Subject: Cube-solving robot for science museums

We build interactive exhibits to order for science museums, and our own team assembles and maintains them. Several clients want a display robot that solves a visitor's puzzle cube: a friendly white half figure with a head, torso and two arms, on a kiosk under a clear case. Two hands should visibly do the solving. We expect to build 12 a year.

A visitor puts in an ordinary 3 x 3 cube, 56 mm and up to 0.1 kg, often with its layers askew, and presses a button. The solved cube should be back within two minutes. Expect 100 solves a day on 300 days a year, indoors. Children from about eight use it, so the button and the whole loading opening must lie below 1.1 m.

Nobody may reach a moving part, and the way in must stay locked until everything has stopped, in line with ISO 14119. People will lean and sit on the front edge: allow for 1,200 N there without tipping or damage.

It has to fit a bay 1.6 m wide, and roll through a doorway 1.3 m wide and 1.9 m high. Keep it under 250 kg so that two of us can push it, and let it stand firmly once it is in place. The gallery offers one 230 V, 10 A socket and nothing else. Staff need locked access from the back, and must be able to take out the equipment inside without lifting the case.

This is a premium exhibit. Reliability and looks come before price, but we can't pay for tooling meant for thousands.

Our workshop and regular suppliers cover joinery, machining, sheet metal, welding, casting, moulding and forming of plastics, printing, glasswork, upholstery, electronics, painting and plating.

# The design

**What the hands must do**

The cube sets the scale: 56 mm, with layers of 18.7 mm. A hand must hold one outer layer, turn it, let go, and stay clear while the other hand turns the whole cube. Thirty thousand solves a year, at perhaps 40 regrips each, make 1.2 million grips. Nothing that twists with the wrist would last.

Two complete industrial arms could do this, but most of their axes would be idle and the case would have to grow round them. A ring of actuators round the cube is faster, but it isn't a figure with two hands. I let the head, torso and upper arms stand still and put the figure's motion in two forearms. Their axes cross at a right angle in front of the chest, each at 45 degrees, because neighbouring faces of a cube are square to each other. Each forearm has a wrist, a gripper and a short slide.

The fingertips stop 14 mm from the cube's centre, so they overlap the cube by 28 - 14 = 14 mm and touch only the outer layer. Fingers 14 mm wide stay 9.3 - 7 = 2.3 mm clear of the layer that the other hand turns. Drawn back by 30 mm, the tips stand at 44 mm. The cube's corner sweeps 28 x 1.41 = 39.6 mm, which leaves 4.4 mm.

**Force and torque**

*Grip.* A 20 mm air gripper gives 25 N a finger. With rubber at an assumed friction of 0.5, two fingers pass 2 x 0.5 x 25 x 0.028 = 0.7 N m. I allow 0.3 N m for a stiff cube. The gripper has no switches, so the controller must wait for it: 3.5 mm at 40 mm/s takes about 90 ms.

*Wrist.* The cube's 0.3 N m and an estimated 0.16 N m of seal drag make 0.46 N m. The closed-loop stepper gives 0.95 N m rated and 1.9 N m at peak, and the coupling takes 5 N m. It drives directly, so there is no gear play. An air-driven rotary unit would be cheaper, but it has end stops and would force extra regrips. The air crosses to the hand through two grooves between three O-rings on a 7075 shaft, so no tube twists.

*Slide.* A 16 mm cylinder at 5 bar pushes 201 mm² x 0.5 MPa = 100 N. Some 2.5 kg on a 45 degree slope needs 17 N. The slide rides on a 12 mm ball rail on a 10 mm aluminium carrier. With the hand forward, 17 N at about 180 mm from the foot gives 3.1 N m. On a section of 88 x 10² / 6 = 1,467 mm³ that is 2 MPa.

*Lift.* The cube is loaded low and worked 340 mm higher. A 20 mm cylinder at 5 bar gives 157 N for a load of about 10 N. Two 8 mm rods keep the cradle from turning. At the top their ends still reach 18 mm below the lower bushes. The cradle is 36 mm deep and the closed fingers stand 28 mm from the centre, so it drops away between them with 10 mm to spare on each side.

*Squaring.* Two sloping jaws close on the cube's upper faces before it rises. Their twin 8 mm cylinders give 25 N at 2.5 bar, which should straighten the layers without harming the cube; that is to be tested. But the pockets of nest and deck are 58 mm from front to back, and a layer 10 degrees askew across them needs 56 x (0.985 + 0.174) = 65 mm. Both must be widened, with a way to centre the cube.

With one socket, air means a compressor on board. I accept its 22 kg because it makes seven light, simple strokes possible, where electric slides and grippers would put motors and cables on the hands. The compressor takes 550 W and the 24 V supply 240 W, together about 3.5 A.

**One deck for everything that must line up**

Arms, lift, nest and figure are fixed to one 10 mm aluminium deck. Dowels place the arm feet on it and the carriers on the feet; one hole and one slot at each joint avoid a fight between two pins. A welded frame can't hold such positions, so the deck lies on it with four M8 screws in 13 mm holes.

**A kiosk that people sit on**

The frame is 40 x 40 x 2 steel tube, skinned in 1 mm sheet. Its front posts stand 386 mm behind the top's front edge. On castors under the posts alone, a sitter gives 1,200 x 0.386 = 463 N m. An estimated 199 kg, centred some 0.24 m behind those posts, holds against it with 199 x 9.81 x 0.24 = 469 N m, which leaves no real margin. Two outriggers carry further castors 56 mm behind that edge. Now 67 N m meets about 199 x 9.81 x 0.57 = 1,110 N m. At the widest point of the sides, 1,200 x 0.26 = 312 N m meets about 199 x 9.81 x 0.43 = 839 N m. All six castors have pads that wind down.

The console is 5 mm acrylic lying flat on a 25 mm MDF top, which rests on a 2 mm steel former. The top bears 13 mm inside the skins. A sitter 400 mm wide brings about 3 N/mm. Held by the skins alone, the former would see 6 x 3 x 13 / 2² = 59 MPa. The 1 mm skin that holds its edge would bear the same moment, at 6 x 3 x 13 / 1² = 234 MPa, and DC01 can yield at 140 MPa. So a frame tube lies under the front edge, on two posts that stand on the outriggers, 660 mm apart. With all 1,200 N at its middle it bears 1,200 x 660 / 4 = 198,000 N mm. On a section of about 3,500 mm³ that is 57 MPa, and S235 yields at 235 MPa. Behind the tube the top lies on a plate full of windows, so it needs a load test. The slanting sides have no tube. A sitter there still brings the 234 MPa on the skin, which would yield, so each side needs a tube too; the test must take them in.

**The way in**

The opening is 150 x 140 mm, room for a hand with the cube. A hinged flap would swing out at faces; a clear pane slides sideways instead. A spring-locked solenoid bolt below it reads a coded tag in the pane. The safety relay stops the drives and vents the air, and draws the bolt a second later. In a stop the lift and jaws go slack, while check valves hold the slides on their slope. A raised lift takes 340 / 200 = 1.7 s to sink at its working speed, and only the board knows when it is down. The relay must read that too, or wait longer. The rear door has key locks and a switch that starts a stop; it needs a guard lock as well.

**Making twelve a year**

Sheet, plate and tube are laser-cut, sawn and welded, with no tools to pay for. Precise aluminium pieces are milled or turned, with the bores for a shaft's bearings or a rod's bushes in one set-up. Torso and head halves are vacuum-formed ABS, which asks for draft and repays a simple tool. Arm covers and balls are printed and painted, because each is small and hollow with odd openings. The case is routed 8 mm acrylic, cemented.

**Cables, assembly and service**

Motor cables run through the elbow balls and the deck; the hand's air tubes hang in a loop that takes the 30 mm stroke. Controls and valves are wired on a 550 x 530 mm plate on the bench. The kiosk is welded, coated and equipped first. The deck is built up separately with figure, lift and arms, then lowered in and connected, and the case goes on last. The compressor and then the plate leave through the locked rear door, whose opening is 560 mm high and 760 mm wide between its stops. Screwed from above, the lift and the hatch's lock would come out only with the case off, so both are screwed from below. With the plate out they lie about 0.6 m and 0.73 m in from the door, and the lift, 475 mm tall, passes it upright. A hand comes off by two screws, once the case is lifted.

**Check against the brief**

- Cube of 56 mm and 0.1 kg: met by the geometry and forces above; the stiffness of visitors' cubes is to be tested. Missed for askew layers until the pockets are widened.
- Two minutes: to be tested. Twenty turns at 0.6 s, each with two regrips of 1.4 s, take 68 s; reading, squaring and lifting bring it to about 85 s.
- Duty: to be tested, above all the union's O-rings and the grippers.
- Controls below 1.1 m: met; the opening's top is at 962 mm, the button at about 807 mm and the top of the front stop button at 844 mm.
- Locked guard: provided at the hatch, but not shown to outlast the lift's fall; missed at the rear door. Its ISO 14119 validation is to be done.
- 1,200 N at the front: tipping met; strength met in the edge tube by the sum above, not met in the skin of the slanting sides, and to be tested in the former, the top and, once they have tubes, the slanting sides.
- Bay of 1.6 m: met at 1,388 mm. Doorway: met at 1,124 mm over the rear stop button and 1,668 mm high.
- Mass under 250 kg: to be weighed. I set myself 170 kg; the pieces add up to an estimated 199 kg, mostly because of the steel kiosk.
- One socket: met on running current; the compressor's starting current is to be tested.
- Standing firm: met, on six pads that wind down.
- Rear access: missed for the jaws' slides, hands, forearms and camera. Controls, valves, compressor, lift and the hatch's lock come out at the back; the jaws' slides are screwed from above, so changing them means lifting the case. They need mounts that unscrew from below, within reach of the door. A hanger of the equipment plate passes 5 mm under the right-hand slide, so the room for them is to be worked out. The rest need a guard-locked door in the case's back, unless the buyer means only the kiosk's equipment; that is to be asked.
- Price: not costed.

Two trade-offs remain. Lifting the case over the head needs about 2.45 m of headroom. At about 33 kg it is too heavy to hold up there by hand, so it is lifted by a hand chain hoist on a rolling gantry, with a rigid frame welded from the kiosk's tube; one set serves all the exhibits. With the case's screws out, two people raise it by 30 mm on to blocks, and bolt the frame through the four screw holes of the side strips. I allow 0.6 m for frame, hoist and beam, which makes 2.45 + 0.6 = 3.05 m of headroom; under a lower ceiling the exhibit must first be rolled to a higher room. The frame must pass a proof load before its first lift. With a stop button only on the back, for staff, visitors would have to rely on the locked hatch. So a second one stands on the console, though idle presses will call staff to reset it.

The model that follows doesn't have the new mounts for the jaws' slides, the tubes under the slanting sides, the wider pockets, the changes to the guards, the door in the case or the lifting frame. All but the frame hold up its release: the brief demands the mounts, pockets and, unless the buyer says otherwise, the case's door; the tubes and guards protect people.

design.py (build123d, millimetres) builds the pieces and their assembly, and ends with product, the parts list, where each made piece names the folder of its shop programs. Its other words: bodies: what moves as one, the first standing still; joins: how the copies of a body hold; joints: a tree, each at 0 in the pose drawn; stops: copies that meet at the end of a range; couples: gears, screws, belts and cables; cables: drawn only; order: each copy with the way it comes from, and how far; show: about six seconds of the product at work; carries: the load of its use; yearly: how many are made in a year; spec: the ratings, loads, sizes and flows of such a product; drives: what moves each axis; tools: tool points with their payload. Part 1 of 4:

FILE: design.py
"""Cube-solving exhibition robot: a half figure with two working forearms, under a clear case on a kiosk."""

from collections import defaultdict
from functools import cache
from math import asin, atan2, cos, degrees, hypot, radians, sin, sqrt, tan

from build123d import *


LEFT, RIGHT = -1, 1  # as the visitor sees them; the forearm axes lie in the plane y = 0
SIDES = {"Left": LEFT, "Right": RIGHT}
DECK_Z = 800
CROSS_Z = 1162  # where the two wrist axes cross, and the chest camera looks
ARM_ANGLE = 45

# Kiosk: a rounded hexagon of steel skins on a tube frame
FRONT_Y, FRONT_X, WIDE_Y = -475, 372, 185
BACK_Y = 610
FRONT_FLARE, REAR_TAPER = 28, 16
FRONT_R, WIDE_R, BACK_R = 45, 400, 100
WIDE_X = FRONT_X + (WIDE_Y - FRONT_Y) * tan(radians(FRONT_FLARE))
BACK_X = WIDE_X - (BACK_Y - WIDE_Y) * tan(radians(REAR_TAPER))
SKIN_T, PLATE_T, LUG_T = 1, 2, 8
EDGE_BREAK = 0.25  # sheets that are too large to tumble have their cut edges brushed in the flat
SKIN_Z, SKIN_SEAM = 60, 570  # lower edge; from the front corner to the welded seam
TOP_T, TOP_INSET, TOP_ROUND, SHADOW_H, SHADOW_W = 25, 4, 12, 4, 10
TOP_Z = DECK_Z - TOP_T
GRILLE_Z, GRILLE_HOLES = 648, 28
GRILLE_RINGS = [(12, 1.3), (15, 1.4), (18, 1.6), (21.5, 1.8), (25, 2), (28.5, 2.2), (32, 2.5), (36, 2.8), (40, 3)]  # radius, hole
DOOR_W, DOOR_H, DOOR_Z, DOOR_GAP, DOOR_LIP, DOOR_BEND, DOOR_RELIEF = 800, 560, 440, 2, 18, 1.6, 0.5  # rear service door
DOOR_HINGE, DOOR_HINGE_Z, DOOR_STOP, DOOR_STOP_T, DOOR_STOP_L = (60, 40, 3), 200, 20, 2, 550  # an angle lines each upright edge of the opening
DOOR_HALF = (DOOR_W / 2 - DOOR_STOP_T - DOOR_GAP, DOOR_H / 2 - DOOR_GAP)
LOCK_X, LOCK_Z, LOCK_L = 362, {"upper lock": 190, "lower lock": -190}, 20  # their cams turn in behind the angle
INTERLOCK_Z, INTERLOCK_HOLES, INTERLOCK_EAR, SWITCH_INSET, MAGNET_X = 100, (0, 22), 4, 11, 355  # the door's switch
STOP_AT, RESET_AT, INLET_AT, INLET_BODY, BOOT_L, BOOT_STRETCH = (470, 700), (470, 620), (470, 220), (27, 47, 26), 48, 1.055  # staff controls on the back
CASTOR_H, CASTOR_HOLES, CASTOR_PLATE = 82, 58, 90
FLOOR_Z = CASTOR_H + LUG_T
TUBE, TUBE_T, TUBE_R, VENT_D = 40, 2, 3, 4
DECK_W, DECK_D, DECK_T, DECK_Y = 900, 620, 10, 205
FRAME_Z0, FRAME_Z1 = FLOOR_Z + PLATE_T, DECK_Z - DECK_T
POST_L, SHORT_L = FRAME_Z1 - FRAME_Z0 - 2 * TUBE, DECK_D - 2 * TUBE
POSTS = [(i * (DECK_W - TUBE) / 2, DECK_Y + j * (DECK_D - TUBE) / 2) for j in (-1, 1) for i in (-1, 1)]
LUG = 50
LUGS = [(i * ((DECK_W - LUG) / 2 - TUBE), DECK_Y + j * ((DECK_D - LUG) / 2 - TUBE)) for j in (-1, 1) for i in (-1, 1)]
FLOAT_HOLE, WASHER, WASHER_SEAT = 13, (23, 4), (29, 6.5)  # M8 screws into the welded frame float 2.5 each way on thick, wide washers
FRONT_CASTORS, OUTRIGGER_L = [(-330, -415), (330, -415)], 365  # under the console, where visitors lean and sit
EDGE_Y, EDGE_L = DECK_Y - DECK_D / 2 - OUTRIGGER_L + TUBE / 2, 2 * FRONT_CASTORS[1][0] + TUBE  # a tube under the top's front edge
EDGE_POST_L = TOP_Z - PLATE_T - FRAME_Z0 - 2 * TUBE
CASTORS = POSTS + FRONT_CASTORS
FORMER_GAP, CLEAT, CLEATS_X, CLEATS_Y = 3, (40, 25, 5), (-400, -200, 0, 200, 400), (-220, 220)  # the former clears the frame and laps its cleats
CONSOLE_Y0, CONSOLE_Y1, CONSOLE_X, CONSOLE_R, CONSOLE_T = -441, -166, 358, 40, 5
CONSOLE_SCREWS = [(i * x, y) for x, y in ((335, -415), (445, -195)) for i in (-1, 1)]  # black; the console lifts off for the button and the display
SCREEN_Y, SCREEN, BUTTON_Y = -274, (145, 71), -353
FRONT_STOP_AT = (-300, -230)  # the visitors' stop button, set back from the edge that they sit on
DISPLAY, DISPLAY_HOLES, DISPLAY_RECESS = (165, 96), (194, 70), (214, 100, 6)
PANEL_HOLE = 22.3  # for 22 mm buttons and lamps
BAFFLE, BAFFLE_T, SPEAKER_HOLES = 120, 12, 63

# Equipment in the kiosk. Places on the plate are as seen from the door
EQUIP_Y, EQUIP_AT, EQUIP_SIZE, EQUIP_HOLES = 330, (115, 440), (550, 530), (520, 494)  # it is wired on the bench, and passes through the door
HANGER, HANGER_R, HANGER_Z, HANGER_EARTH_Z = (20, 6), 15, 758, 140
HANGER_Y, HANGERS_X = EQUIP_Y - PLATE_T - HANGER[1] / 2, [-EQUIP_AT[0] + i * EQUIP_HOLES[0] / 2 for i in (-1, 1)]
HANGER_H, HANGER_REACH = HANGER_Z - FRAME_Z0, HANGER_Y - POSTS[0][1] - TUBE / 2
BOARD_AT, BOARD, BOARD_HOLES, BOARD_T, SPACER_H = (245, 635), (170, 110), (160, 100), 1.6, 10
PLUGS = {"left slide in": (-63, 47), "left slide out": (-51, 47), "right slide in": (-39, 47), "right slide out": (-27, 47), "lift up": (-15, 47), "lift down": (-3, 47),
         "left jaw": (11, 47), "right jaw": (26, 47), "cube": (41, 47), "pressure": (54, 47), "start": (66, 47), "left driver": (-77, 19), "right driver": (-77, -12),
         "supply": (-63, -47), "relay": (-39, -47), "valves": (-5, -47), "lamp": (22, -47), "left eye": (35, -47), "right eye": (48, -47),
         "left home": (77, 28), "right home": (77, 10), "usb": (85, -18)}  # on the board
DIN_AT, DIN_L, DIN_HOLES = (72, 475), 410, (390, 0)
DRIVER_AT, DRIVER_HOLES = {LEFT: (345, DIN_AT[1]), RIGHT: (300, DIN_AT[1])}, (0, 110)
BREAKER_U, EARTH_BLOCK_U, SUPPLY_U, AMPLIFIER_U, TERMINALS_U, RELAY_U = -105, -62, 5, 85, 182, 252
BREAKER, EARTH_BLOCK, SUPPLY, AMPLIFIER, TERMINALS, RELAY = (36, 82, 75), (36, 70, 50), (63, 125, 113), (54, 80, 65), (90, 70, 60), (45, 100, 110)  # wide, high, deep
MANIFOLD_AT, MANIFOLD_HOLES, VALVE_PITCH = (-20, 650), (150, 40), 19
AIR_UNIT_AT, AIR_UNIT_HOLES, AIR_UNIT_DRAIN = (-4, 335), (220, 0), (-60, -107, 30)  # in the lowest row: nothing electric lies under its bowl
COMPUTER_AT, COMPUTER_HOLES = (250, 290), (200, 80)
PLATE_EARTH, DOOR_EARTH, DECK_EARTH_Y = (-105, 390), (-300, -230), 380
LACING_D, LACING_R, LACING_W, LACING_OUT, LACING_AT = 8, 16, 450, 120, (EQUIP_AT[0], 560)
COMPRESSOR_AT, COMPRESSOR_HOLES, BUFFER, STRAP_T = (275, 265), (260, 180), (30, 25), 4  # lengthwise, beside the plate
COMPRESSOR_GLAND, COMPRESSOR_OUTLET, COMPRESSOR_DRAIN, COMPRESSOR_EARTH = (170, 37, 270), (150, 25, 235), (95, 30, 22), (60, 45, 235)
BOTTLE_AT, BOTTLE, BOTTLE_PORTS, BOTTLE_RING = (-30, 415), (94, 85), (20, 0), (100, 2, 25)
FAN_AT, FAN, FAN_HOLES = (-250, 405), 120, 105

# Case
CASE_W, CASE_D, CASE_H, CASE_T = 920, 640, 860, 8
CASE_Y0, CASE_Y1 = DECK_Y - CASE_D / 2, DECK_Y + CASE_D / 2
STRIP_W, STRIP_H, STRIP_ROUND = 25, 20, 4
LONG_STRIP_HOLES = [-(CASE_W + STRIP_W) / 2, -170, 170, (CASE_W + STRIP_W) / 2]
SHORT_STRIP_HOLES = [-110, 110]
CASE_SCREWS = [(x, DECK_Y + j * (CASE_D + STRIP_W) / 2) for j in (-1, 1) for x in LONG_STRIP_HOLES]
CASE_SCREWS += [(i * (CASE_W + STRIP_W) / 2, DECK_Y + y) for i in (-1, 1) for y in SHORT_STRIP_HOLES]
HATCH_W, HATCH_Z0, HATCH_Z1, HATCH_R = 150, 22, 162, 12  # the loading opening, above the deck: a hand with the cube passes
HATCH_T, HATCH_LAP, HATCH_PLAY, TRACK_Z = 5, 20, 0.5, 4  # a clear pane slides over it, in a rebate of the front strip
HATCH_HALF, HATCH_TOP, HATCH_TRAVEL, TRACK_W = HATCH_W / 2 + HATCH_LAP, HATCH_Z1 + HATCH_LAP, HATCH_W + HATCH_LAP, HATCH_T + 2 * HATCH_PLAY
TRACK_L = HATCH_TRAVEL + 2 * HATCH_HALF + 10
HATCH_GUIDE, HATCH_STOP, HATCH_GRIP, GRIP_X = (20, 10), (12, 50), (10, 60), -80  # all clear
BOLT_X, BOLT_Y, BOLT_D, BOLT_STROKE = (HATCH_W + HATCH_LAP) / 2, CASE_Y0 - TRACK_W / 2, 5, 9  # the pane covers the bolt, shut or open
GUARD_LOCK, GUARD_HOLES, GUARD_EAR, TAG, TAG_AT = (56, 20, 70), (72, 0), 3, (8, 4), (BOLT_X - 18, 13.5)  # under the strip, out of reach

# Figure
TORSO_Y, WAIST_Z, NECK_Z = 290, 815, 1286
TORSO_ROWS = [(800, 52, 52), (815, 74, 74), (835, 98, 87), (860, 120, 99), (910, 153, 117), (965, 176, 129), (1020, 186, 134),
              (1065, 187, 134), (1110, 185, 134), (1165, 175, 127), (1214, 147, 112), (1253, 109, 91), (1286, 62, 62), (1298, 42, 50)]  # height, half width, half depth
SHELL_SHEET, SHELL_T, SHELL_DRAFT = 4, 3, 7
SEAM = 0.15  # a trimmed rim stands off its neighbour by so much
TORSO_TOOL, HEAD_TOOL = (445, 590), (440, 450)  # the forming tools' base plates set how far the sheet thins
BACK_SCREWS_Z, POST_D = (1030, 1100), 12
BACK_POST_L = 134 - SHELL_T - TUBE / 2
WAIST_D, SPINE_FOOT_D, SPINE_BOLTS, WAIST_SCREWS, SPINE_WAY = 150, 120, 68, 136, 30
NECK_D, NECK_PLATE_D, NECK_BOLTS, NECK_SPIGOT, NECK_WAY = 116, 96, 56, 5, 24
SPINE_Z0, SPINE_Z1 = DECK_Z + LUG_T, NECK_Z - NECK_SPIGOT - LUG_T
HEAD_Z, HEAD_R, HEAD_H, HEAD_FLOOR_Z = 1425, 140, 150, 1290
HEAD_FRAME_T, HEAD_FRAME_W, HEAD_LUG, HEAD_SCREWS = 8, 24, (20, 10, 40), [(-26, 28), (26, 28)]  # the screws' height is above the collar
HEAD_POST_L = HEAD_R - SHELL_DRAFT - SHELL_T - HEAD_FRAME_T / 2
MASK_X, MASK_R, MASK_BLEND, MASK_T = 47, 47, 40, 2
EYE_X, EYE_D, EYE_T = 60, 46, 3
EYE_SEAT, EYE_NUT = HEAD_R - 0.35, HEAD_R - SHELL_T - 0.72  # where a flat ring and a flat nut meet the curved shell
EYE_ANGLE = degrees(asin(EYE_X / HEAD_R))
BEZEL_D, BEZEL_BORE, BEZEL_Y, BEZEL_L, BEZEL_FLOOR, BEZEL_SCREWS = 108, 93, 152, 40, 4, 54
DIFFUSER_D, DIFFUSER_T, PUPIL_D, LENS_WAY = 96, 5, 22, 34
LIT_D, CHEST_RING_T = 66, 1
DIFFUSER_SEAT = BEZEL_L - DIFFUSER_T - CHEST_RING_T
LAMP_D, LAMP_BORE, LAMP_WIRE, LAMP_WAY, SPINE_GROMMET = 90, 36, (0, 31), 12, (20, 15, TUBE_T)
BRACKET_T, BRACKET_R, BRACKET_W, BRACKET_UP, BRACKET_DROP, BRACKET_LEG = 3, 4, 76, 40, 48, 55  # camera bracket
BRACKET_Y = BEZEL_Y + BEZEL_L
BRACKET_REACH, BRACKET_SCREWS, CAMERA_HOLES, CAMERA_PAD = TORSO_Y - TUBE / 2 - LUG_T - BRACKET_Y, (72, 92), 34, (30, 40)
SHOULDER, ELBOW = (203, TORSO_Y, 1106), (317, 0, 847)  # ball centres of the right arm
SHOULDER_R, BALL_R, BALL_T = 55, 60, 3
UPPER_ARM = Vector(ELBOW) - Vector(SHOULDER)
ARM_RADII = [(0.11, 35), (0.3, 40), (0.5, 42.5), (0.7, 42), (0.88, 38)]  # share of the length, radius
ARM_COVER_T, ARM_TUBE_D, ARM_TUBE_T, ARM_TUBE_SHORT = 2.5, 20, 1.5, 22
STUB_D, STUB_T, STUB_WAY, STUB_L = 22, 2, 24, SHOULDER[0] + 15 - TUBE / 2
ELBOW_SCREWS, CABLE_WAY, ELBOW_MOUTH = [(18, -18), (18, 18)], 28, 68

# Forearm. Distances run back along the wrist axis from the crossing, with the slide drawn back
SLIDE_STROKE, GRIP_STROKE = 30, 5
TIP_S, FINGER_S, FLANGE_S, UNION_S, HOUSING_S, PLATE_S, MOTOR_S = 44, 99, 162, 177, 221, 246, 254
MOTOR, MOTOR_L, ENCODER_L, MOTOR_HOLES, MOTOR_PILOT, MOTOR_SHAFT, MOTOR_SHAFT_L, MOTOR_FLANGE = 56.4, 76, 18, 47.14, 38.1, 8, 21, 5  # NEMA 23
HOUSING, HOUSING_BORE, HOUSING_LIP, UNION, UNION_PILOT, TIE_HOLES, CAP_T = 48, 28, 13.5, 44, 34, 35, 3
PLATE_L, HOUSING_L, UNION_L = MOTOR_S - PLATE_S, PLATE_S - HOUSING_S, HOUSING_S - UNION_S
FRONT_BEARING, REAR_BEARING = (20, 23.8, 32, 7), (8, 10.6, 16, 5)  # 6804 and 688: bore, inner ring, outside, width
FLANGE_D, FLANGE_T, SPIGOT_D, SPIGOT_H = 42, 5, 18, 2
COUPLING, COUPLING_HUB, COUPLING_S, COUPLING_SCREW_X = (25, 30), 10, 221.5, 8
SHAFT_END_S = COUPLING_S + COUPLING_HUB
PIN_D, PIN_L, SLIP, FLANGE_PIN = 3, 8, 0.03, (-11, -11)  # small dowels: tight in one piece, a slip fit in the other
HOME, HOME_S, HOME_SCREWS_S, HOME_MAGNET, MAGNET_HOLE = (6, 8, 40), 166, (192, 202), (3, 2), 3.1  # the home switch lies on the union, over a magnet in the flange
ADAPTER_T, ADAPTER_SCREWS, SPIGOT_TOP, PORT_SEAT = 5, [(-17.5, 2), (17.5, 2)], SPIGOT_H - 0.05, (6.1, 0.7)  # the screws fit one way round only
HUB_S, PRESS = FLANGE_S + ADAPTER_T, 0.006  # bearing seats k5
SEAL_D, SEAL_BORE, SEAL_ROOT, SEAL_W, SEALS_S = 15.98, 16.2, 18.65, 2, (190.5, 200.3, 210)  # greased rings lie unstretched in the body, squeezed a tenth
REAR_BEARING_S, REAR_SEAT, REAR_SEAT_S = 214, REAR_BEARING[2] + 0.01, 213
AIR_S, AIR_ROOT, AIR_R, AIR_W, AIR_X, AIR_D, AIR_CROSS_D = (195, 205.5), 14.6, 4, 3, 4, 4.2, 2.5  # every cross hole opens into a groove, clear of the rings
CLIP_ROOT, CLIP_W, RELIEF_D, RELIEF_L = 19, 1.3, 29, 3.5
GRIPPER, GRIPPER_HOLES, JAW, JAW_Y, PINION_D = (28, 42, 62), 32, (10, 8, 20), 21, 5
FINGER_W, FINGER_T, TIP_T, PAD_T, PAD_L, PAD_Y, FINGER_HOLES, FINGER_ROOT = 14, 5, 4, 2, 20, 31.5, (5, 14), 19.5
FINGER_LIP, FINGER_CHANNEL = 1.5, JAW[0] + 0.1  # the finger's root straddles its jaw, with room for the widest jaw of a lot
CARRIER_X, CARRIER_T, CARRIER_S, CARRIER_Y = 30, 10, (222, 436), (-28, 60)
RAIL_Y, RAIL_S, RAIL_L, RAIL_H, CARRIAGE_S, CARRIAGE_HOLES = 45.5, 226, 95, 13, 281, 20  # behind the motor
RAIL_HOLES = [RAIL_S + 10 + 25 * k for k in range(4)]
RAIL_W, RAIL_PINS, RAIL_PIN_H = 12, (RAIL_HOLES[0], RAIL_HOLES[-1]), 2.5  # the rail's datum edge is pushed against two pins
SADDLE_W, SADDLE_T, SADDLE_L, SADDLE_HOLES, SADDLE_PINS, SADDLE_PIN_H, SADDLE_LIP = 27, 8, 44, 20, 8, 3.5, 3
SADDLE_X = CARRIER_X - RAIL_H - SADDLE_T / 2
CYLINDER, CYLINDER_L, CYLINDER_X, CYLINDER_NOSE, CYLINDER_HOLES, ANCHOR_T, ANCHOR_HOLES = 29, 65, -7.5, 4.5, 18, 10, 18
ANCHOR_S = MOTOR_S + CYLINDER_NOSE + CYLINDER_L
FOOT_X, FOOT_Y, FOOT_W = (252, 292), 15, 70
FOOT_SCREWS, FOOT_DOWELS = [(270, -12), (270, 12)], [(283, -26), (283, 26)]  # into the deck
CARRIER_SCREWS, CARRIER_DOWELS = [(420, -23), (420, 23)], [(410, 28), (410, -28)]  # into the foot
DOWEL_SLOT = (5.05, 7)  # deck and carrier each take one dowel of the foot in a hole, the other in a slot
TUBE_WAY, SENSOR_WAY = (222, 88), (0, 80)

# Cube, nest, lift and squaring jaws
CUBE, CUBE_Z = 56, 822
CUBE_HALF = CUBE / sqrt(2)
LIFT_STROKE = CROSS_Z - CUBE_Z
NEST, NEST_POCKET, NEST_LEAD, NEST_SCREWS, DECK_POCKET, SENSOR_Z = (84, 74, 20), (77, 58), 1.5, (56, 66), (72, 58), 10
CRADLE, CRADLE_Z, CRADLE_SCREWS, CRADLE_SINK, CRADLE_RELIEF = (44, 36), 772, (24, 24), 6, 11
YOKE, GUIDE_X, GUIDE_D, GUIDE_L, GUIDE_SINK = (66, 36, 14), 24, 8, 420, 4
YOKE_Z = CRADLE_Z - YOKE[2]
NUT_POCKET, NUT_SINK = (13.6, 18, 3.5), 7  # wide, long, corner radius: an ISO 4035 M8 nut floats in it and can't turn
BLOCK, BLOCK_SCREWS, BLOCK_GAP, BLOCK_WEB_Z, BLOCK_WEB_T, BLOCK_LEG, BLOCK_NOTCH = (112, 40, 88), (94, 24), 76, 727, 20, 68, 30
BLOCK_SINK = 56  # its screws sit deep in the horns, and come out downward
BLOCK_Z = FRAME_Z1 - BLOCK[2]
BUSH = (8, 12, 12, 16, 2)  # bore, outside, length, flange, its thickness
JAW_STROKE, JAW_T, JAW_R, JAW_W, JAW_TAIL, JAW_TIP = 40, 8, 8, 70, 150, 42
JAW_TRAVEL = JAW_STROKE - 1  # they meet the cube before their stroke ends
JAW_KNEE = CUBE_HALF + JAW_TRAVEL
COVER_X, COVER_W, COVER_H, COVER_T, COVER_SCREWS = (80, 190), 76, 21.5, 3, (90, 64)
JAW_POST_X, JAW_POST, JAW_POST_HOLES, JAW_POST_SINK = 138, (24, 24, 54), (0, 14), 6  # it carries the jaw down through the deck
TABLE, TABLE_BODY_H, END_PLATE, END_PLATE_DROP, END_SCREW_DROP = (84, 50, 24), 17, 8, 1, 16  # a twin-bore slide table hangs under the deck
TABLE_X, TABLE_HOLES, TABLE_HOLES_X, TABLE_BORES, TABLE_BORE_DROP = JAW_POST_X + JAW_POST[0] / 2 - END_PLATE, (22, 38), 28, (-10, 10), 9
COVER_MID = sum(COVER_X) / 2

# Metric screws: pitch, clearance hole, cap head, countersunk head, button head, key
PITCH = {3: 0.5, 4: 0.7, 5: 0.8, 6: 1, 8: 1.25}
CLEAR = {3: 3.4, 4: 4.5, 5: 5.5, 6: 6.6, 8: 9}
CAP_HEAD = {3: 5.5, 4: 7, 5: 8.5, 6: 10, 8: 13}
SUNK_HEAD = {3: 6.72, 4: 8.96, 5: 11.2, 6: 13.44, 8: 17.92}
BUTTON_HEAD = {3: 5.7, 4: 7.6, 5: 9.5, 8: 14}
CLINCH = {3: (4.2, 6.3, 1.5), 4: (5.4, 7.9, 2), 5: (6.4, 8.7, 2)}  # self-clinching nuts: hole, body, height
KEY = {3: 2.5, 4: 3, 5: 4, 6: 5, 8: 6}

UP, DOWN, FRONT, BACK, PLUS_X, MINUS_X = (0, 0, 1), (0, 0, -1), (0, -1, 0), (0, 1, 0), (1, 0, 0), (-1, 0, 0)
ON, UNDER = (Align.CENTER, Align.CENTER, Align.MIN), (Align.CENTER, Align.CENTER, Align.MAX)
CUT = Mode.SUBTRACT


def at(x=0, y=0, z=0, way=UP, across=None):
    """A place whose z axis points along way: for a hole, out of the material."""
    across = across or (BACK if abs(Vector(way).normalized().X) > 0.5 else PLUS_X)
    way = Vector(way).normalized()
    return Plane((x, y, z), x_dir=Vector(across) - way * way.dot(Vector(across)), z_dir=way).location


def grid(pitch, centre=(0, 0)):
    """The corners of a hole pattern; two holes where one pitch is 0."""
    wide, deep = pitch if isinstance(pitch, tuple) else (pitch, pitch)
    return [(centre[0] + x, centre[1] + y) for y in sorted({-deep / 2, deep / 2}) for x in sorted({-wide / 2, wide / 2})]


def on(points, z=0, way=UP):
    return [at(x, y, z, way) for x, y in points]


def drill(spots, d, depth):
    with Locations(*spots):
        Cylinder(d / 2, depth, align=UNDER, mode=CUT)


def tap(spots, m, depth):
    """A blind thread; its tapping drill goes three pitches deeper."""
    drill(spots, m, depth)
    drill(spots, m - PITCH[m], depth + 3 * PITCH[m])


def ream(spots, d, depth):
    """A blind dowel hole; its drill goes deeper than the reamer."""
    drill(spots, d, depth)
    drill(spots, d - 0.2, depth + 1.5)
    lead_in(spots, d, 0.3)


def lead_in(spots, d, size=0.5):
    with Locations(*spots):
        Cone(d / 2 - size, d / 2 + size, 2 * size, align=UNDER, mode=CUT)


def countersink(spots, m, depth):
    drill(spots, CLEAR[m], depth)
    with Locations(*spots):
        Cone(m / 2, SUNK_HEAD[m] / 2, (SUNK_HEAD[m] - m) / 2, align=UNDER, mode=CUT)


def counterbore(spots, m, depth, sink=None):
    drill(spots, CLEAR[m], depth)
    drill(spots, CAP_HEAD[m] + 1, sink or m + 0.5)


def break_edges(part):
    """Takes the corner off all edges of the lowest and the highest faces."""
    levels = part.faces().filter_by(Plane.XY).group_by(Axis.Z)
    chamfer((levels[0] + levels[-1]).edges(), EDGE_BREAK)


def box(x0, x1, y0, y1, z0, z1, mode=Mode.ADD):
    with Locations(((x0 + x1) / 2, (y0 + y1) / 2, (z0 + z1) / 2)):
        Box(abs(x1 - x0), abs(y1 - y0), abs(z1 - z0), mode=mode)


def boss(spots, d, height):
    with Locations(*spots):
        Cylinder(d / 2, height, align=ON)


def turned(points):
    """A body of revolution about z from its (radius, z) corners."""
    with BuildPart() as part:
        with BuildSketch(Plane.XZ):
            Polygon(*points, align=None)
        revolve(axis=Axis.Z)
    return part.part


def outline(points):
    """A face through the corners (x, y) or (x, y, radius)."""
    with BuildSketch() as sketch:
        Polygon(*[p[:2] for p in points], align=None)
        for x, y, r in (p for p in points if len(p) == 3):
            fillet(sketch.vertices().sort_by_distance((x, y, 0))[0], r)
    face = sketch.face()
    return face if face.normal_at().Z > 0 else -face


def both_sides(points):
    """The corners of an outline that is symmetric about the y axis, from those of its right half."""
    return points + [(-p[0], *p[1:]) for p in reversed(points)]


def arm_frame(side):
    """Origin at the crossing, z along the forearm toward the cube, y to the back."""
    a = radians(ARM_ANGLE)
    return Plane((0, 0, CROSS_Z), x_dir=(sin(a), 0, side * cos(a)), z_dir=(-side * cos(a), 0, sin(a))).location


def under_arm(side):
    """The same, turned so that x points to the carrier."""
    return arm_frame(side) * Rot(0, 0, 0 if side == LEFT else 180)


def carrier_z(x, below=0):
    """Height of the carrier's top face, or of a face so far below it, at x from the middle."""
    return CROSS_Z - x * tan(radians(ARM_ANGLE)) - (CARRIER_X + below) / cos(radians(ARM_ANGLE))


# ---------------------------------------------------------------- Kiosk

@cache
def plan(inset=0):
    """The kiosk seen from above."""
    face = outline(both_sides([(FRONT_X, FRONT_Y, FRONT_R), (WIDE_X, WIDE_Y, WIDE_R), (BACK_X, BACK_Y, BACK_R)]))
    return Face(face.outer_wire().offset_2d(-inset)) if inset else face


def ahead_of_seams():
    """All that lies in front of the two seams between the skins."""
    along, out = Vector(sin(radians(FRONT_FLARE)), cos(radians(FRONT_FLARE))), Vector(cos(radians(FRONT_FLARE)), -sin(radians(FRONT_FLARE)))
    seam = Vector(FRONT_X, FRONT_Y) + along * SKIN_SEAM
    return outline(both_sides([(WIDE_X, FRONT_Y - 10), tuple(seam + out * 10)[:2], tuple(seam - out * 10)[:2]]))


def grille():
    """The loudspeaker holes (x, y, diameter): each ring is turned by half a pitch."""
    return [(r * cos(a), r * sin(a), d) for k, (r, d) in enumerate(GRILLE_RINGS) for a in (radians(360 * (n + k / 2) / GRILLE_HOLES) for n in range(GRILLE_HOLES))]


def back_openings():
    """Cut-outs of the rear skin, in x and height."""
    with BuildSketch() as sketch:
        with Locations((0, DOOR_Z)):
            RectangleRounded(DOOR_W, DOOR_H, 2)
        with Locations(STOP_AT, RESET_AT):
            Circle(PANEL_HOLE / 2)
        with Locations(INLET_AT):
            RectangleRounded(27.5, 47.5, 1)  # IEC C14 inlet with switch and fuse
        with Locations(*grid((40, 0), INLET_AT)):
            Circle(CLEAR[3] / 2)
    return sketch.sketch


def make_front_skin():
    with BuildPart() as skin:
        with BuildSketch(Plane.XY.offset(SKIN_Z)):
            add(plan())
            add(plan(SKIN_T), mode=CUT)
            add(ahead_of_seams(), mode=Mode.INTERSECT)
        extrude(amount=TOP_Z - SKIN_Z)
        break_edges(skin)
        with BuildSketch(Plane.XZ.offset(-FRONT_Y)):
            for d in sorted({d for _, d in GRILLE_RINGS}):
                with Locations(*[(x, GRILLE_Z + y) for x, y, hole in grille() if hole == d]):
                    Circle(d / 2)
        extrude(amount=-SKIN_T, mode=CUT)
    return skin.part


def make_rear_skin():
    with BuildPart() as skin:
        with BuildSketch(Plane.XY.offset(SKIN_Z)):
            add(plan())
            add(plan(SKIN_T), mode=CUT)
            add(ahead_of_seams(), mode=CUT)
        extrude(amount=TOP_Z - SKIN_Z)
        break_edges(skin)
        with BuildSketch(Plane.XZ.offset(-BACK_Y)):
            add(back_openings())
        extrude(amount=SKIN_T, mode=CUT)
        chamfer(skin.edges(Select.LAST).filter_by(Plane.XZ).filter_by_position(Axis.X, -DOOR_W / 2 - 1, DOOR_W / 2 + 1), EDGE_BREAK)  # the doorway
    return skin.part


def door_openings():
    with BuildSketch() as sketch:
        for z in LOCK_Z.values():
            with BuildSketch(), Locations((LOCK_X, z)):  # a cam lock's hole has two flats
                Circle(19.2 / 2)
                Rectangle(20, 16.2, mode=Mode.INTERSECT)
        with Locations((0, 170)), GridLocations(110, 14, 4, 6):
            SlotOverall(90, 5)
    return sketch.sketch


def door_fold(half):
    """Half the length of a fold along an edge: it ends short of the bends that cross it."""
    return half - DOOR_BEND - SKIN_T - DOOR_RELIEF


def magnet_studs():
    return grid(INTERLOCK_HOLES, (MAGNET_X, INTERLOCK_Z))


def make_door():
    """A pan whose outer face lies on z = 0; all four edges are folded in."""
    with BuildPart() as door:
        for plane, half, other in ((Plane.XZ, *DOOR_HALF), (Plane.YZ, *DOOR_HALF[::-1])):
            with BuildSketch(plane):
                add(outline(both_sides([(half, 0, DOOR_BEND + SKIN_T), (half, DOOR_LIP), (half - SKIN_T, DOOR_LIP), (half - SKIN_T, SKIN_T, DOOR_BEND)])))
            extrude(amount=door_fold(other), both=True)
        chamfer(door.edges().group_by(Axis.Z)[-1].filter_by(lambda edge: edge.length > DOOR_LIP), EDGE_BREAK)  # the folds' rims
        extrude(door_openings(), amount=SKIN_T, dir=UP, mode=CUT)
        chamfer([edge for face in door.faces() for wire in face.inner_wires() for edge in wire.edges()], EDGE_BREAK)  # vents and lock holes
        drill(on([DOOR_EARTH, *magnet_studs()], SKIN_T), 4, SKIN_T)  # M4 self-clinching studs
    return door.part


def switch_nuts():
    return [at(DOOR_STOP_T, SWITCH_INSET, z, PLUS_X) for _, z in grid(INTERLOCK_HOLES, (0, INTERLOCK_Z))]


def make_door_stop():
    """An angle with its heel on the z axis: the door's fold shuts on the leg along y, and the cams pass behind it."""
    leg, t = DOOR_STOP, DOOR_STOP_T
    with BuildPart() as angle:
        with BuildSketch():
            Polygon((0, 0), (leg, 0), (leg, t), (t, t), (t, leg), (0, leg), align=None)
        extrude(amount=DOOR_STOP_L / 2, both=True)
        drill(switch_nuts(), CLINCH[4][0], t)
    return angle.part


def square_tube(length, vent=True):
    with BuildPart() as tube:
        with BuildSketch():
            RectangleRounded(TUBE, TUBE, TUBE_R)
            RectangleRounded(TUBE - 2 * TUBE_T, TUBE - 2 * TUBE_T, TUBE_R - TUBE_T, mode=CUT)
        extrude(amount=length)
        if vent:
            drill([at(TUBE / 2, 0, length / 2, PLUS_X)], VENT_D, TUBE_T)
    return tube.part


def make_long_rail():
    return square_tube(DECK_W, vent=False)


def make_short_rail():
    return square_tube(SHORT_L)


def make_frame_post():
    return square_tube(POST_L)


def make_outrigger():
    return square_tube(OUTRIGGER_L, vent=False)


def make_edge_rail():
    return square_tube(EDGE_L, vent=False)


def make_edge_post():
    return square_tube(EDGE_POST_L)


def make_cleat():
    with BuildPart() as cleat:
        Box(*CLEAT)
    return cleat.part


def make_hanger():
    """A flat bar that stands on the floor and is bent over to the front rail. Two carry the equipment plate."""
    wide, half = HANGER[0], HANGER[1] / 2
    with BuildPart() as hanger:
        with BuildSketch(Plane.YZ):
            add(outline([(half, 0), (half, HANGER_H + half, HANGER_R + half), (-HANGER_REACH, HANGER_H + half), (-HANGER_REACH, HANGER_H - half),
                         (-half, HANGER_H - half, HANGER_R - half), (-half, 0)]))
        extrude(amount=wide / 2, both=True)
        drill([at(0, half, z - FRAME_Z0, BACK) for _, z in grid((0, EQUIP_HOLES[1]), EQUIP_AT)], 8, 2 * half)
        drill([at(0, half, HANGER_EARTH_Z - FRAME_Z0, BACK)], 4, 2 * half)
    return hanger.part


def make_bottle_ring():
    return round_tube(*BOTTLE_RING)


def buffer_spots():
    return grid(COMPRESSOR_HOLES[::-1], COMPRESSOR_AT)


def make_floor():
    with BuildPart() as floor:
        with BuildSketch():
            add(plan(SKIN_T))
            with Locations(FAN_AT), GridLocations(14, 0, 8, 1):  # air inlet, too narrow for a finger
                SlotOverall(92, 8, rotation=90, mode=CUT)
        extrude(amount=PLATE_T)
        break_edges(floor)
        drill(on(grid(FAN_HOLES, FAN_AT), PLATE_T), CLINCH[4][0], PLATE_T)
        drill(on(buffer_spots(), PLATE_T), CLEAR[8], PLATE_T)
    return floor.part


def make_former():
    """Ties the top of the skins to the frame, and carries the top surround."""
    with BuildPart() as former:
        with BuildSketch():
            add(plan(SKIN_T))
            with Locations((0, DECK_Y)):
                Rectangle(DECK_W + 2 * FORMER_GAP, DECK_D + 2 * FORMER_GAP, mode=CUT)
            with Locations((BOLT_X, BOLT_Y)):
                Rectangle(GUARD_LOCK[0] + 2, GUARD_LOCK[1] + 2, mode=CUT)
            add(outline(both_sides([(290, -415, 20), (415, -175, 20)])), mode=CUT)
            for side in (LEFT, RIGHT):
                add(outline([(side * x, y, 20) for x, y in ((505, -70), (610, 130), (610, 370), (565, 530), (505, 530))]), mode=CUT)
        extrude(amount=PLATE_T)
        break_edges(former)
        drill(on(CASE_SCREWS + CONSOLE_SCREWS, PLATE_T), CLINCH[5][0], PLATE_T)
        drill(on(grid(GUARD_HOLES, (BOLT_X, BOLT_Y)), PLATE_T), CLINCH[4][0], PLATE_T)
    return former.part


def make_castor_plate():
    with BuildPart() as plate:
        with BuildSketch():
            RectangleRounded(CASTOR_PLATE, CASTOR_PLATE, 5)
        extrude(amount=LUG_T)
        drill(on(grid(CASTOR_HOLES), LUG_T), 6, LUG_T)
    return plate.part


def make_deck_lug():
    with BuildPart() as lug:
        with BuildSketch():
            RectangleRounded(LUG, LUG, 4)
        extrude(amount=LUG_T)
        drill([at(z=LUG_T)], 8, LUG_T)
    return lug.part


def equipment_threads():
    """The M4 nuts of the equipment plate."""
    patterns = [(DRIVER_HOLES, DRIVER_AT[LEFT]), (DRIVER_HOLES, DRIVER_AT[RIGHT]), (DIN_HOLES, DIN_AT), (MANIFOLD_HOLES, MANIFOLD_AT),
                (AIR_UNIT_HOLES, AIR_UNIT_AT), (COMPUTER_HOLES, COMPUTER_AT)]
    return [p for pitch, centre in patterns for p in grid(pitch, centre)] + [PLATE_EARTH]


def make_equipment_plate():
    with BuildPart() as plate:
        with BuildSketch():
            with Locations(EQUIP_AT):
                RectangleRounded(*EQUIP_SIZE, 5)
        extrude(amount=-PLATE_T)
        break_edges(plate)
        drill(on(grid(EQUIP_HOLES, EQUIP_AT)), FLOAT_HOLE, PLATE_T)
        drill(on(equipment_threads()), CLINCH[4][0], PLATE_T)
        drill(on(grid(BOARD_HOLES, BOARD_AT)), CLINCH[3][0], PLATE_T)
    return plate.part


def make_lacing_bar():
    """A hoop on the equipment plate; the cables are tied to it, so that their plugs bear no pull."""
    half = LACING_W / 2
    with BuildPart() as bar:
        with BuildLine():
            FilletPolyline((-half, 0, 0), (-half, 0, LACING_OUT), (half, 0, LACING_OUT), (half, 0, 0), radius=LACING_R)
        with BuildSketch(Plane((-half, 0, 0))):
            Circle(LACING_D / 2)
        sweep()
    return bar.part


def make_baffle():
    with BuildPart() as baffle:
        with BuildSketch():
            RectangleRounded(BAFFLE, BAFFLE, 10)
            Circle(36, mode=CUT)
        extrude(amount=BAFFLE_T)
        drill(on(grid(SPEAKER_HOLES), BAFFLE_T), 2.4, BAFFLE_T)
    return baffle.part


def guard_notch():
    """Room for the guard lock and its ears; it is open toward the deck."""
    with BuildSketch() as sketch:
        with Locations((BOLT_X, BOLT_Y + 5)):
            RectangleRounded(GUARD_HOLES[0] + 24, GUARD_LOCK[1] + 16, 7)
    return sketch.face()


def make_top():
    with BuildPart() as top:
        extrude(plan(TOP_INSET), amount=TOP_T, dir=UP)
        fillet(top.edges().group_by(Axis.Z)[-1], TOP_ROUND)
        with BuildSketch():  # shadow gap
            add(plan())
            add(plan(TOP_INSET + SHADOW_W), mode=CUT)
        extrude(amount=SHADOW_H, mode=CUT)
        with BuildSketch():
            with Locations((0, DECK_Y)):
                RectangleRounded(DECK_W + 2 * FORMER_GAP, DECK_D + 2 * FORMER_GAP, 7)
            with Locations((0, SCREEN_Y)):
                RectangleRounded(DISPLAY[0] + 2, DISPLAY[1] + 2, 7)
            with Locations((0, BUTTON_Y), FRONT_STOP_AT):
                Circle(18)
            add(guard_notch())
        extrude(amount=TOP_T, mode=CUT)
        with BuildSketch(Plane.XY.offset(TOP_T)):
            with Locations((0, SCREEN_Y)):
                RectangleRounded(*DISPLAY_RECESS[:2], 7)
        extrude(amount=-DISPLAY_RECESS[2], mode=CUT)
        drill(on(CASE_SCREWS + CONSOLE_SCREWS, TOP_T), 6, TOP_T)
        drill(on(grid(DISPLAY_HOLES, (0, SCREEN_Y)), TOP_T - DISPLAY_RECESS[2]), 3, 15)
    return top.part


def make_console():
    rear_x = CONSOLE_X + (CONSOLE_Y1 - CONSOLE_Y0) * tan(radians(FRONT_FLARE))
    with BuildPart() as console:
        with BuildSketch():
            add(outline(both_sides([(CONSOLE_X, CONSOLE_Y0, CONSOLE_R), (rear_x, CONSOLE_Y1, CONSOLE_R)])))
            with Locations((0, SCREEN_Y)):
                RectangleRounded(SCREEN[0] + 1, SCREEN[1] + 1, 1, mode=CUT)
        extrude(amount=CONSOLE_T)
        drill(on([(0, BUTTON_Y), FRONT_STOP_AT], CONSOLE_T), PANEL_HOLE, CONSOLE_T)
        drill(on(CONSOLE_SCREWS, CONSOLE_T), 6.5, CONSOLE_T)  # room for the sheet to swell
    return console.part


def mirrored(points):
    return [(side * x, y) for side in (LEFT, RIGHT) for x, y in points]


def foot_dowels(k):
    return mirrored([(FOOT_DOWELS[k][0], FOOT_Y + FOOT_DOWELS[k][1])])


def jaw_window():
    """The way of a squaring jaw's post, through the deck and through the cover."""
    with BuildSketch() as sketch:
        with Locations((JAW_POST_X - JAW_STROKE / 2 + 3, 0)):
            RectangleRounded(JAW_POST[0] + JAW_STROKE + 10, JAW_POST[1] + 6, 5.5)
    return sketch.sketch


def deck_holes():
    """The plain holes of the deck: diameter, places."""
    elbow = [(ELBOW[0] + x, ELBOW[1] + y) for x, y in ELBOW_SCREWS]
    return [(CLEAR[3], grid(NEST_SCREWS) + mirrored(grid(COVER_SCREWS, (COVER_MID, 0)))),
            (CLEAR[4], mirrored(elbow + grid(TABLE_HOLES, (TABLE_X + TABLE_HOLES_X, 0))) + grid((WAIST_SCREWS, 0), (0, TORSO_Y))),
            (CLEAR[6], mirrored([(x, FOOT_Y + y) for x, y in FOOT_SCREWS])),
            (5 + SLIP, foot_dowels(0)),  # reamed
            (8, grid(SPINE_BOLTS, (0, TORSO_Y))),  # tapped
            (4, [(0, DECK_EARTH_Y)]),  # tapped
            (5, grid(BLOCK_SCREWS)),  # tapped
            (8.5, [SENSOR_WAY]), (FLOAT_HOLE, LUGS),
            (CABLE_WAY, mirrored([ELBOW[:2], TUBE_WAY])), (SPINE_WAY, [(0, TORSO_Y)])]


def make_deck():
    with BuildPart() as deck:
        with BuildSketch():
            with Locations((0, DECK_Y)):
                RectangleRounded(DECK_W, DECK_D, 5)
            RectangleRounded(*DECK_POCKET, 5.5, mode=CUT)
            with PolarLocations(0, 2):
                add(jaw_window(), mode=CUT)
            with Locations(*foot_dowels(1)):
                SlotOverall(*DOWEL_SLOT[::-1], rotation=90, mode=CUT)
        extrude(amount=-DECK_T)
        for d, points in deck_holes():
            drill(on(points), d, DECK_T)
        drill(on(LUGS), *WASHER_SEAT)
    return deck.part


# ---------------------------------------------------------------- Case

def case_panel(width, height):
    with BuildPart() as panel:
        box(-width / 2, width / 2, 0, height, 0, CASE_T)
    return panel.part


def make_case_front():
    with BuildPart() as panel:
        add(case_panel(CASE_W, CASE_H))
        with BuildSketch():
            with Locations((0, (HATCH_Z0 + HATCH_Z1) / 2)):
                RectangleRounded(HATCH_W, HATCH_Z1 - HATCH_Z0, HATCH_R)
        extrude(amount=CASE_T, mode=CUT)
    return panel.part


def make_case_back():
    return case_panel(CASE_W, CASE_H)


def make_case_side():
    return case_panel(CASE_D - 2 * CASE_T, CASE_H)


def make_case_roof():
    return case_panel(CASE_W, CASE_D)


def make_hatch():
    """The sliding pane; y is the height above the deck. The bolt's notch and the coded tag stay inside the strip."""
    with BuildPart() as hatch:
        with BuildSketch():
            with Locations((0, (TRACK_Z + HATCH_TOP) / 2)):
                RectangleRounded(2 * HATCH_HALF, HATCH_TOP - TRACK_Z, 2)
            with Locations((BOLT_X, TRACK_Z)):
                SlotCenterToCenter(2 * BOLT_STROKE - 2, BOLT_D + 2, rotation=90, mode=CUT)
        extrude(amount=HATCH_T)
        drill(on([TAG_AT], HATCH_T), TAG[0] + 0.2, HATCH_T)
    return hatch.part


def make_hatch_guide():
    """Holds the pane's upper edge. It is cemented to the case by its top face, beside the rebate."""
    high, thick = HATCH_GUIDE
    with BuildPart() as guide:
        Box(TRACK_L, high, thick, align=UNDER)
        box(-TRACK_L / 2, TRACK_L / 2, -high / 2, 0, -TRACK_W, 0, CUT)
    return guide.part


def make_hatch_stop():
    return case_panel(*HATCH_STOP)


def make_hatch_grip():
    return case_panel(*HATCH_GRIP)


def foot_strip(length, holes):
    """Lies along x with its rounded edge at -y."""
    with BuildPart() as strip:
        Box(length, STRIP_W, STRIP_H, align=ON)
        fillet(strip.edges().filter_by(Axis.X).group_by(Axis.Z)[-1].sort_by(Axis.Y)[0], STRIP_ROUND)
        drill(on([(x, 0) for x in holes], STRIP_H), 6, STRIP_H)
    return strip.part


def make_long_strip():
    return foot_strip(CASE_W + 2 * STRIP_W, LONG_STRIP_HOLES)


def strip_pocket(x, length):
    """A pocket in the front strip that is open toward the case."""
    with BuildSketch() as sketch:
        with Locations((x, STRIP_W / 2 - TRACK_W)):
            RectangleRounded(length, 14, 3.5, align=(Align.CENTER, Align.MIN))
    return sketch.face()


def strip_pockets():
    """The pane's track and the bolt's way, each with the height of its floor."""
    return [(strip_pocket(HATCH_TRAVEL / 2, TRACK_L), TRACK_Z), (strip_pocket(BOLT_X, 14), 0)]


def make_front_strip():
    with BuildPart() as strip:
        add(make_long_strip())
        for face, floor in strip_pockets():
            extrude(Pos(0, 0, floor) * face, amount=STRIP_H, dir=UP, mode=CUT)
    return strip.part


def make_short_strip():
    return foot_strip(CASE_D, SHORT_STRIP_HOLES)


# ---------------------------------------------------------------- Figure

def torso_row(z):
    """Half width and half depth at height z, and their slopes, on curves through the rows that never overshoot them."""
    k = max(i for i, row in enumerate(TORSO_ROWS[:-1]) if row[0] <= max(z, TORSO_ROWS[0][0]))
    step = TORSO_ROWS[k + 1][0] - TORSO_ROWS[k][0]
    t, found = (z - TORSO_ROWS[k][0]) / step, []
    for c in (1, 2):
        rates = [(b[c] - a[c]) / (b[0] - a[0]) for a, b in zip(TORSO_ROWS, TORSO_ROWS[1:])]
        slopes = [rates[0], *(2 * p * q / (p + q) if p * q > 0 else 0 for p, q in zip(rates, rates[1:])), rates[-1]]
        a, b, p, q = TORSO_ROWS[k][c], TORSO_ROWS[k + 1][c], slopes[k] * step, slopes[k + 1] * step
        found.append(((1 + 2 * t) * (1 - t) ** 2 * a + t * (1 - t) ** 2 * p + t * t * (3 - 2 * t) * b + t * t * (t - 1) * q,
                      (6 * t * (t - 1) * (a - b) + (1 - t) * (1 - 3 * t) * p + t * (3 * t - 2) * q) / step))
    return found


@cache
def torso_body(wall=0, draft=SHELL_DRAFT, depth=1):
    """The torso's form, less a wall, with z = 0 at the waist. Its widest line lies draft behind y = 0, so that the half at +y leaves its tool."""
    low, high, count = TORSO_ROWS[0][0], TORSO_ROWS[-1][0], 26
    with BuildPart() as body:
        for k in range(count):
            share = k / (count - 1)
            z = low + (high - low) * (share - 0.1 * sin(radians(360 * share)))  # closer where the form turns in
            a, b = (size - wall * hypot(1, slope) for size, slope in torso_row(z))
            with BuildSketch(Plane((0, -draft, z - WAIST_Z), x_dir=FRONT, z_dir=UP)):
                Ellipse(b * depth + draft, a / sqrt(1 - (draft / (b + draft)) ** 2))
        loft()
    return body.part


def torso_shell():
    with BuildPart() as shell:
        add(torso_body())
        box(-250, 250, SEAM, 200, SEAM, NECK_Z - WAIST_Z - SEAM, mode=Mode.INTERSECT)
        add(torso_body(SHELL_T), mode=CUT)
        drill([at(250, 0, SHOULDER[2] - WAIST_Z, PLUS_X)], STUB_WAY, 500)  # notches for the shoulder stubs
    return shell.part


def make_torso_front():
    with BuildPart() as shell:
        add(torso_shell())
        drill([at(0, 150, CROSS_Z - WAIST_Z, BACK)], BEZEL_D + 0.4, 100)
    return shell.part


def make_torso_back():
    with BuildPart() as shell:
        add(torso_shell())
        drill([at(0, 150, z - WAIST_Z, BACK) for z in BACK_SCREWS_Z], CLEAR[5], 100)
    return shell.part


def make_spine():
    with BuildPart() as spine:
        add(square_tube(SPINE_Z1 - SPINE_Z0, vent=False))
        drill([at(0, -TUBE / 2, CROSS_Z - SPINE_Z0, FRONT)], SPINE_GROMMET[0], TUBE_T)  # camera and lamp cables
    return spine.part

def make_camera_pad():
    with BuildPart() as pad:
        with BuildSketch():
            RectangleRounded(*CAMERA_PAD, 4)
        extrude(amount=LUG_T)
        drill(on(grid((0, BRACKET_SCREWS[1] - BRACKET_SCREWS[0])), LUG_T), 4, LUG_T)
    return pad.part


def make_spine_foot():
    with BuildPart() as foot:
        Cylinder(SPINE_FOOT_D / 2, LUG_T, align=ON)
        drill([at(z=LUG_T)], SPINE_WAY, LUG_T)
        drill(on(grid(SPINE_BOLTS), LUG_T), CLEAR[8], LUG_T)
    return foot.part


def make_neck_plate():
    with BuildPart() as plate:
        Cylinder(NECK_PLATE_D / 2, LUG_T, align=ON)
        drill([at(z=LUG_T)], NECK_WAY, LUG_T)
        drill(on(grid(NECK_BOLTS), LUG_T), 5, LUG_T)
    return plate.part


def round_tube(d, wall, length):
    with BuildPart() as tube:
        Cylinder(d / 2, length, align=ON)
        drill([at(z=length)], d - 2 * wall, length)
    return tube.part


def make_shoulder_stub():
    return round_tube(STUB_D, STUB_T, STUB_L)


def make_arm_tube():
    return round_tube(ARM_TUBE_D, ARM_TUBE_T, UPPER_ARM.length - 2 * ARM_TUBE_SHORT)


def make_back_post():
    with BuildPart() as post:
        Cylinder(POST_D / 2, BACK_POST_L, align=ON)
        tap([at(z=BACK_POST_L)], 4, 10)
    return post.part


def make_waist_collar():
    high, bore, spigot = WAIST_Z - DECK_Z, SPINE_FOOT_D / 2 + 0.5, 66.5
    with BuildPart() as collar:
        add(turned([(bore, 0), (WAIST_D / 2 - 2, 0), (WAIST_D / 2, 2), (WAIST_D / 2, high), (spigot, high), (spigot, high + 5), (spigot - 1, high + 6), (bore, high + 6)]))
        drill(on(grid((WAIST_SCREWS, 0)), 0, DOWN), 5, 10)  # M4 heat-set inserts
    return collar.part


def make_neck_collar():
    """Closes the torso, and carries the head's frame on two lugs."""
    high, spigot, (wide, thick, tall) = HEAD_FLOOR_Z - NECK_Z, NECK_D / 2 - 5, HEAD_LUG
    with BuildPart() as collar:
        add(turned([(NECK_WAY / 2, -NECK_SPIGOT), (spigot - 1, -NECK_SPIGOT), (spigot, 1 - NECK_SPIGOT), (spigot, 0), (NECK_D / 2 - 1, 0), (NECK_D / 2, 1), (NECK_D / 2, high), (NECK_WAY / 2, high)]))
        for x, z in HEAD_SCREWS:
            box(x - wide / 2, x + wide / 2, HEAD_FRAME_T / 2, HEAD_FRAME_T / 2 + thick, high, high + tall)
            drill([at(x, HEAD_FRAME_T / 2 + thick, high + z, BACK)], CLEAR[4] + 0.3, thick)
        drill(on(grid(NECK_BOLTS), high), 6, high + NECK_SPIGOT)
    return collar.part


@cache
def head_form(wall=0):
    """The egg of a head half at +y, less a wall. Its centre lies behind y = 0, so that the half leaves its tool."""
    with BuildPart() as egg:
        Sphere(1, rotation=(0, 0, -90))
        scale(by=(HEAD_R - wall, HEAD_R - wall, HEAD_H - wall))
    return Pos(0, -SHELL_DRAFT, 0) * egg.part


def mask_outline():
    """Two rounds joined by a waist."""
    reach = sqrt((MASK_R + MASK_BLEND) ** 2 - MASK_X ** 2)
    share = MASK_R / (MASK_R + MASK_BLEND)
    with BuildSketch() as sketch:
        with Locations((-MASK_X, 0), (MASK_X, 0)):
            Circle(MASK_R)
        Rectangle(2 * MASK_X * (1 - share), 2 * reach * share)
        with Locations((0, reach), (0, -reach)):
            Circle(MASK_BLEND, mode=CUT)
    return Plane.XZ * sketch.sketch


def eye_spots(radius):
    ways = [Vector(side * sin(radians(EYE_ANGLE)), cos(radians(EYE_ANGLE))) for side in (LEFT, RIGHT)]
    return [at(radius * way.X, radius * way.Y - SHELL_DRAFT, 0, way) for way in ways]


def head_shell():
    with BuildPart() as shell:
        add(head_form())
        box(-200, 200, SEAM, 200, HEAD_FLOOR_Z - HEAD_Z + SEAM, 200, mode=Mode.INTERSECT)
        add(head_form(SHELL_T), mode=CUT)
    return shell.part


def make_head_front():
    with BuildPart() as shell:
        add(head_shell())
        drill(eye_spots(HEAD_R + 1), 22.5, 10)
    return shell.part


def make_head_back():
    with BuildPart() as shell:
        add(head_shell())
        drill([at(0, HEAD_R, 0, BACK)], CLEAR[5], 20)
    return shell.part


def make_head_frame():
    """A ring of arcs with a cross bar, in the seam: it centres both halves. y is up."""
    share = sqrt(1 - ((SHELL_DRAFT + HEAD_FRAME_T / 2) / (HEAD_R - SHELL_T)) ** 2)
    a, b, floor = share * (HEAD_R - SHELL_T) - 0.1, share * (HEAD_H - SHELL_T) - 0.1, HEAD_FLOOR_Z - HEAD_Z
    with BuildPart() as frame:
        with BuildSketch():
            with BuildLine():
                rim = [(a * cos(radians(15 * k)), b * sin(radians(15 * k))) for k in range(25)]
                for k in range(0, 24, 2):
                    ThreePointArc(*rim[k:k + 3])
            make_face()
            with BuildSketch(mode=CUT) as windows:
                Circle(a - HEAD_FRAME_W)
                Rectangle(2 * a, HEAD_FRAME_W, mode=CUT)
                with Locations((0, floor)):
                    Rectangle(2 * a, 2 * HEAD_LUG[2], mode=CUT)
                fillet(windows.vertices().filter_by_position(Axis.Y, floor, HEAD_FRAME_W), 6)
            with Locations((0, floor)):
                Rectangle(2 * a, 40, align=(Align.CENTER, Align.MAX), mode=CUT)
                RectangleRounded(NECK_WAY, 2 * HEAD_FRAME_W, 6, mode=CUT)  # for the eyes' leads
        extrude(amount=HEAD_FRAME_T)
        drill(on([(x, floor + z) for x, z in HEAD_SCREWS], HEAD_FRAME_T), 5, HEAD_FRAME_T)  # M4 heat-set inserts
        drill([at(z=HEAD_FRAME_T)], CLEAR[4], HEAD_FRAME_T)
    return frame.part


def make_head_post():
    with BuildPart() as post:
        Cylinder(POST_D / 2, HEAD_POST_L - 0.15, align=ON)
        tap([at(z=HEAD_POST_L - 0.15), at(way=DOWN)], 4, 10)
    return post.part


def make_mask():
    with BuildPart() as mask:
        extrude(mask_outline(), amount=200, dir=BACK)
        add(head_form(-MASK_T), mode=Mode.INTERSECT)
        add(head_form(-0.1), mode=CUT)
        chamfer(mask.faces().filter_by(GeomType.BSPLINE).sort_by(Axis.Y)[0].edges(), 0.8)
        drill(eye_spots(HEAD_R + 10), EYE_D + 0.6, 20)
    return mask.part


def eye_ring_profile():
    return [(PANEL_HOLE / 2, 0), (EYE_D / 2, 0), (EYE_D / 2, EYE_T - 1.5), (EYE_D / 2 - 1.5, EYE_T), (PANEL_HOLE / 2, EYE_T)]


def make_eye_ring():
    return turned(eye_ring_profile())


def make_bezel():
    """A cup whose floor's back lies on z = 0."""
    r, seat = BEZEL_D / 2, DIFFUSER_D / 2 + 0.15
    with BuildPart() as bezel:
        add(turned([(LENS_WAY / 2, 0), (r, 0), (r, BEZEL_L - 1.5), (r - 1.5, BEZEL_L), (seat, BEZEL_L), (seat, DIFFUSER_SEAT),
                    (BEZEL_BORE / 2, DIFFUSER_SEAT), (BEZEL_BORE / 2, BEZEL_FLOOR), (LENS_WAY / 2, BEZEL_FLOOR)]))
        drill(on(grid(BEZEL_SCREWS), BEZEL_FLOOR), CLEAR[3], BEZEL_FLOOR)
        drill(on([LAMP_WIRE], BEZEL_FLOOR), LAMP_WAY, BEZEL_FLOOR)
        drill([at(0, r, DIFFUSER_SEAT + DIFFUSER_T / 2, BACK)], 3, r - seat + 1)  # a set screw holds the diffuser
    return bezel.part


def make_diffuser():
    return round_tube(DIFFUSER_D, (DIFFUSER_D - PUPIL_D) / 2, DIFFUSER_T)


def make_chest_ring():
    """An opaque ring on the diffuser, flush with the bezel."""
    return round_tube(DIFFUSER_D, (DIFFUSER_D - LIT_D) / 2, CHEST_RING_T)


def make_lamp_board():
    with BuildPart() as board:
        add(round_tube(LAMP_D, (LAMP_D - LAMP_BORE) / 2, BOARD_T))
        drill(on(grid(BEZEL_SCREWS), BOARD_T), 3.2, BOARD_T)
    return board.part


def make_camera_bracket():
    """A Z of sheet: its front face lies on z = 0 about the lens, y is up, and the spine is at -z."""
    t, r, back = BRACKET_T, BRACKET_R, -BRACKET_REACH
    low = -BRACKET_DROP - BRACKET_LEG
    with BuildPart() as bracket:
        with BuildSketch(Plane.YZ):
            add(outline([(BRACKET_UP, 0), (-BRACKET_DROP, 0, r + t), (-BRACKET_DROP, back + t, r), (low, back + t), (low, back), (t - BRACKET_DROP, back, r + t), (t - BRACKET_DROP, -t, r), (BRACKET_UP, -t)]))
        extrude(amount=BRACKET_W / 2, both=True)
        drill([at()], LENS_WAY - 2, t)
        drill(on([LAMP_WIRE]), LAMP_WAY, t)
        drill(on(grid(BEZEL_SCREWS)), 3, t)
        countersink(on(grid(CAMERA_HOLES)), 3, t)
        with BuildSketch(Plane.XY.offset(back)):  # slots set the camera's height
            with Locations(*[(0, -drop) for drop in BRACKET_SCREWS]):
                SlotCenterToCenter(4, CLEAR[4], rotation=90)
        extrude(amount=t, mode=CUT)
    return bracket.part


def along_arm(distance, way=1):
    """A place on the right upper arm's axis, so far from a ball's centre toward the other ball."""
    direction = UPPER_ARM.normalized() * way
    return at(*(direction * distance), direction)
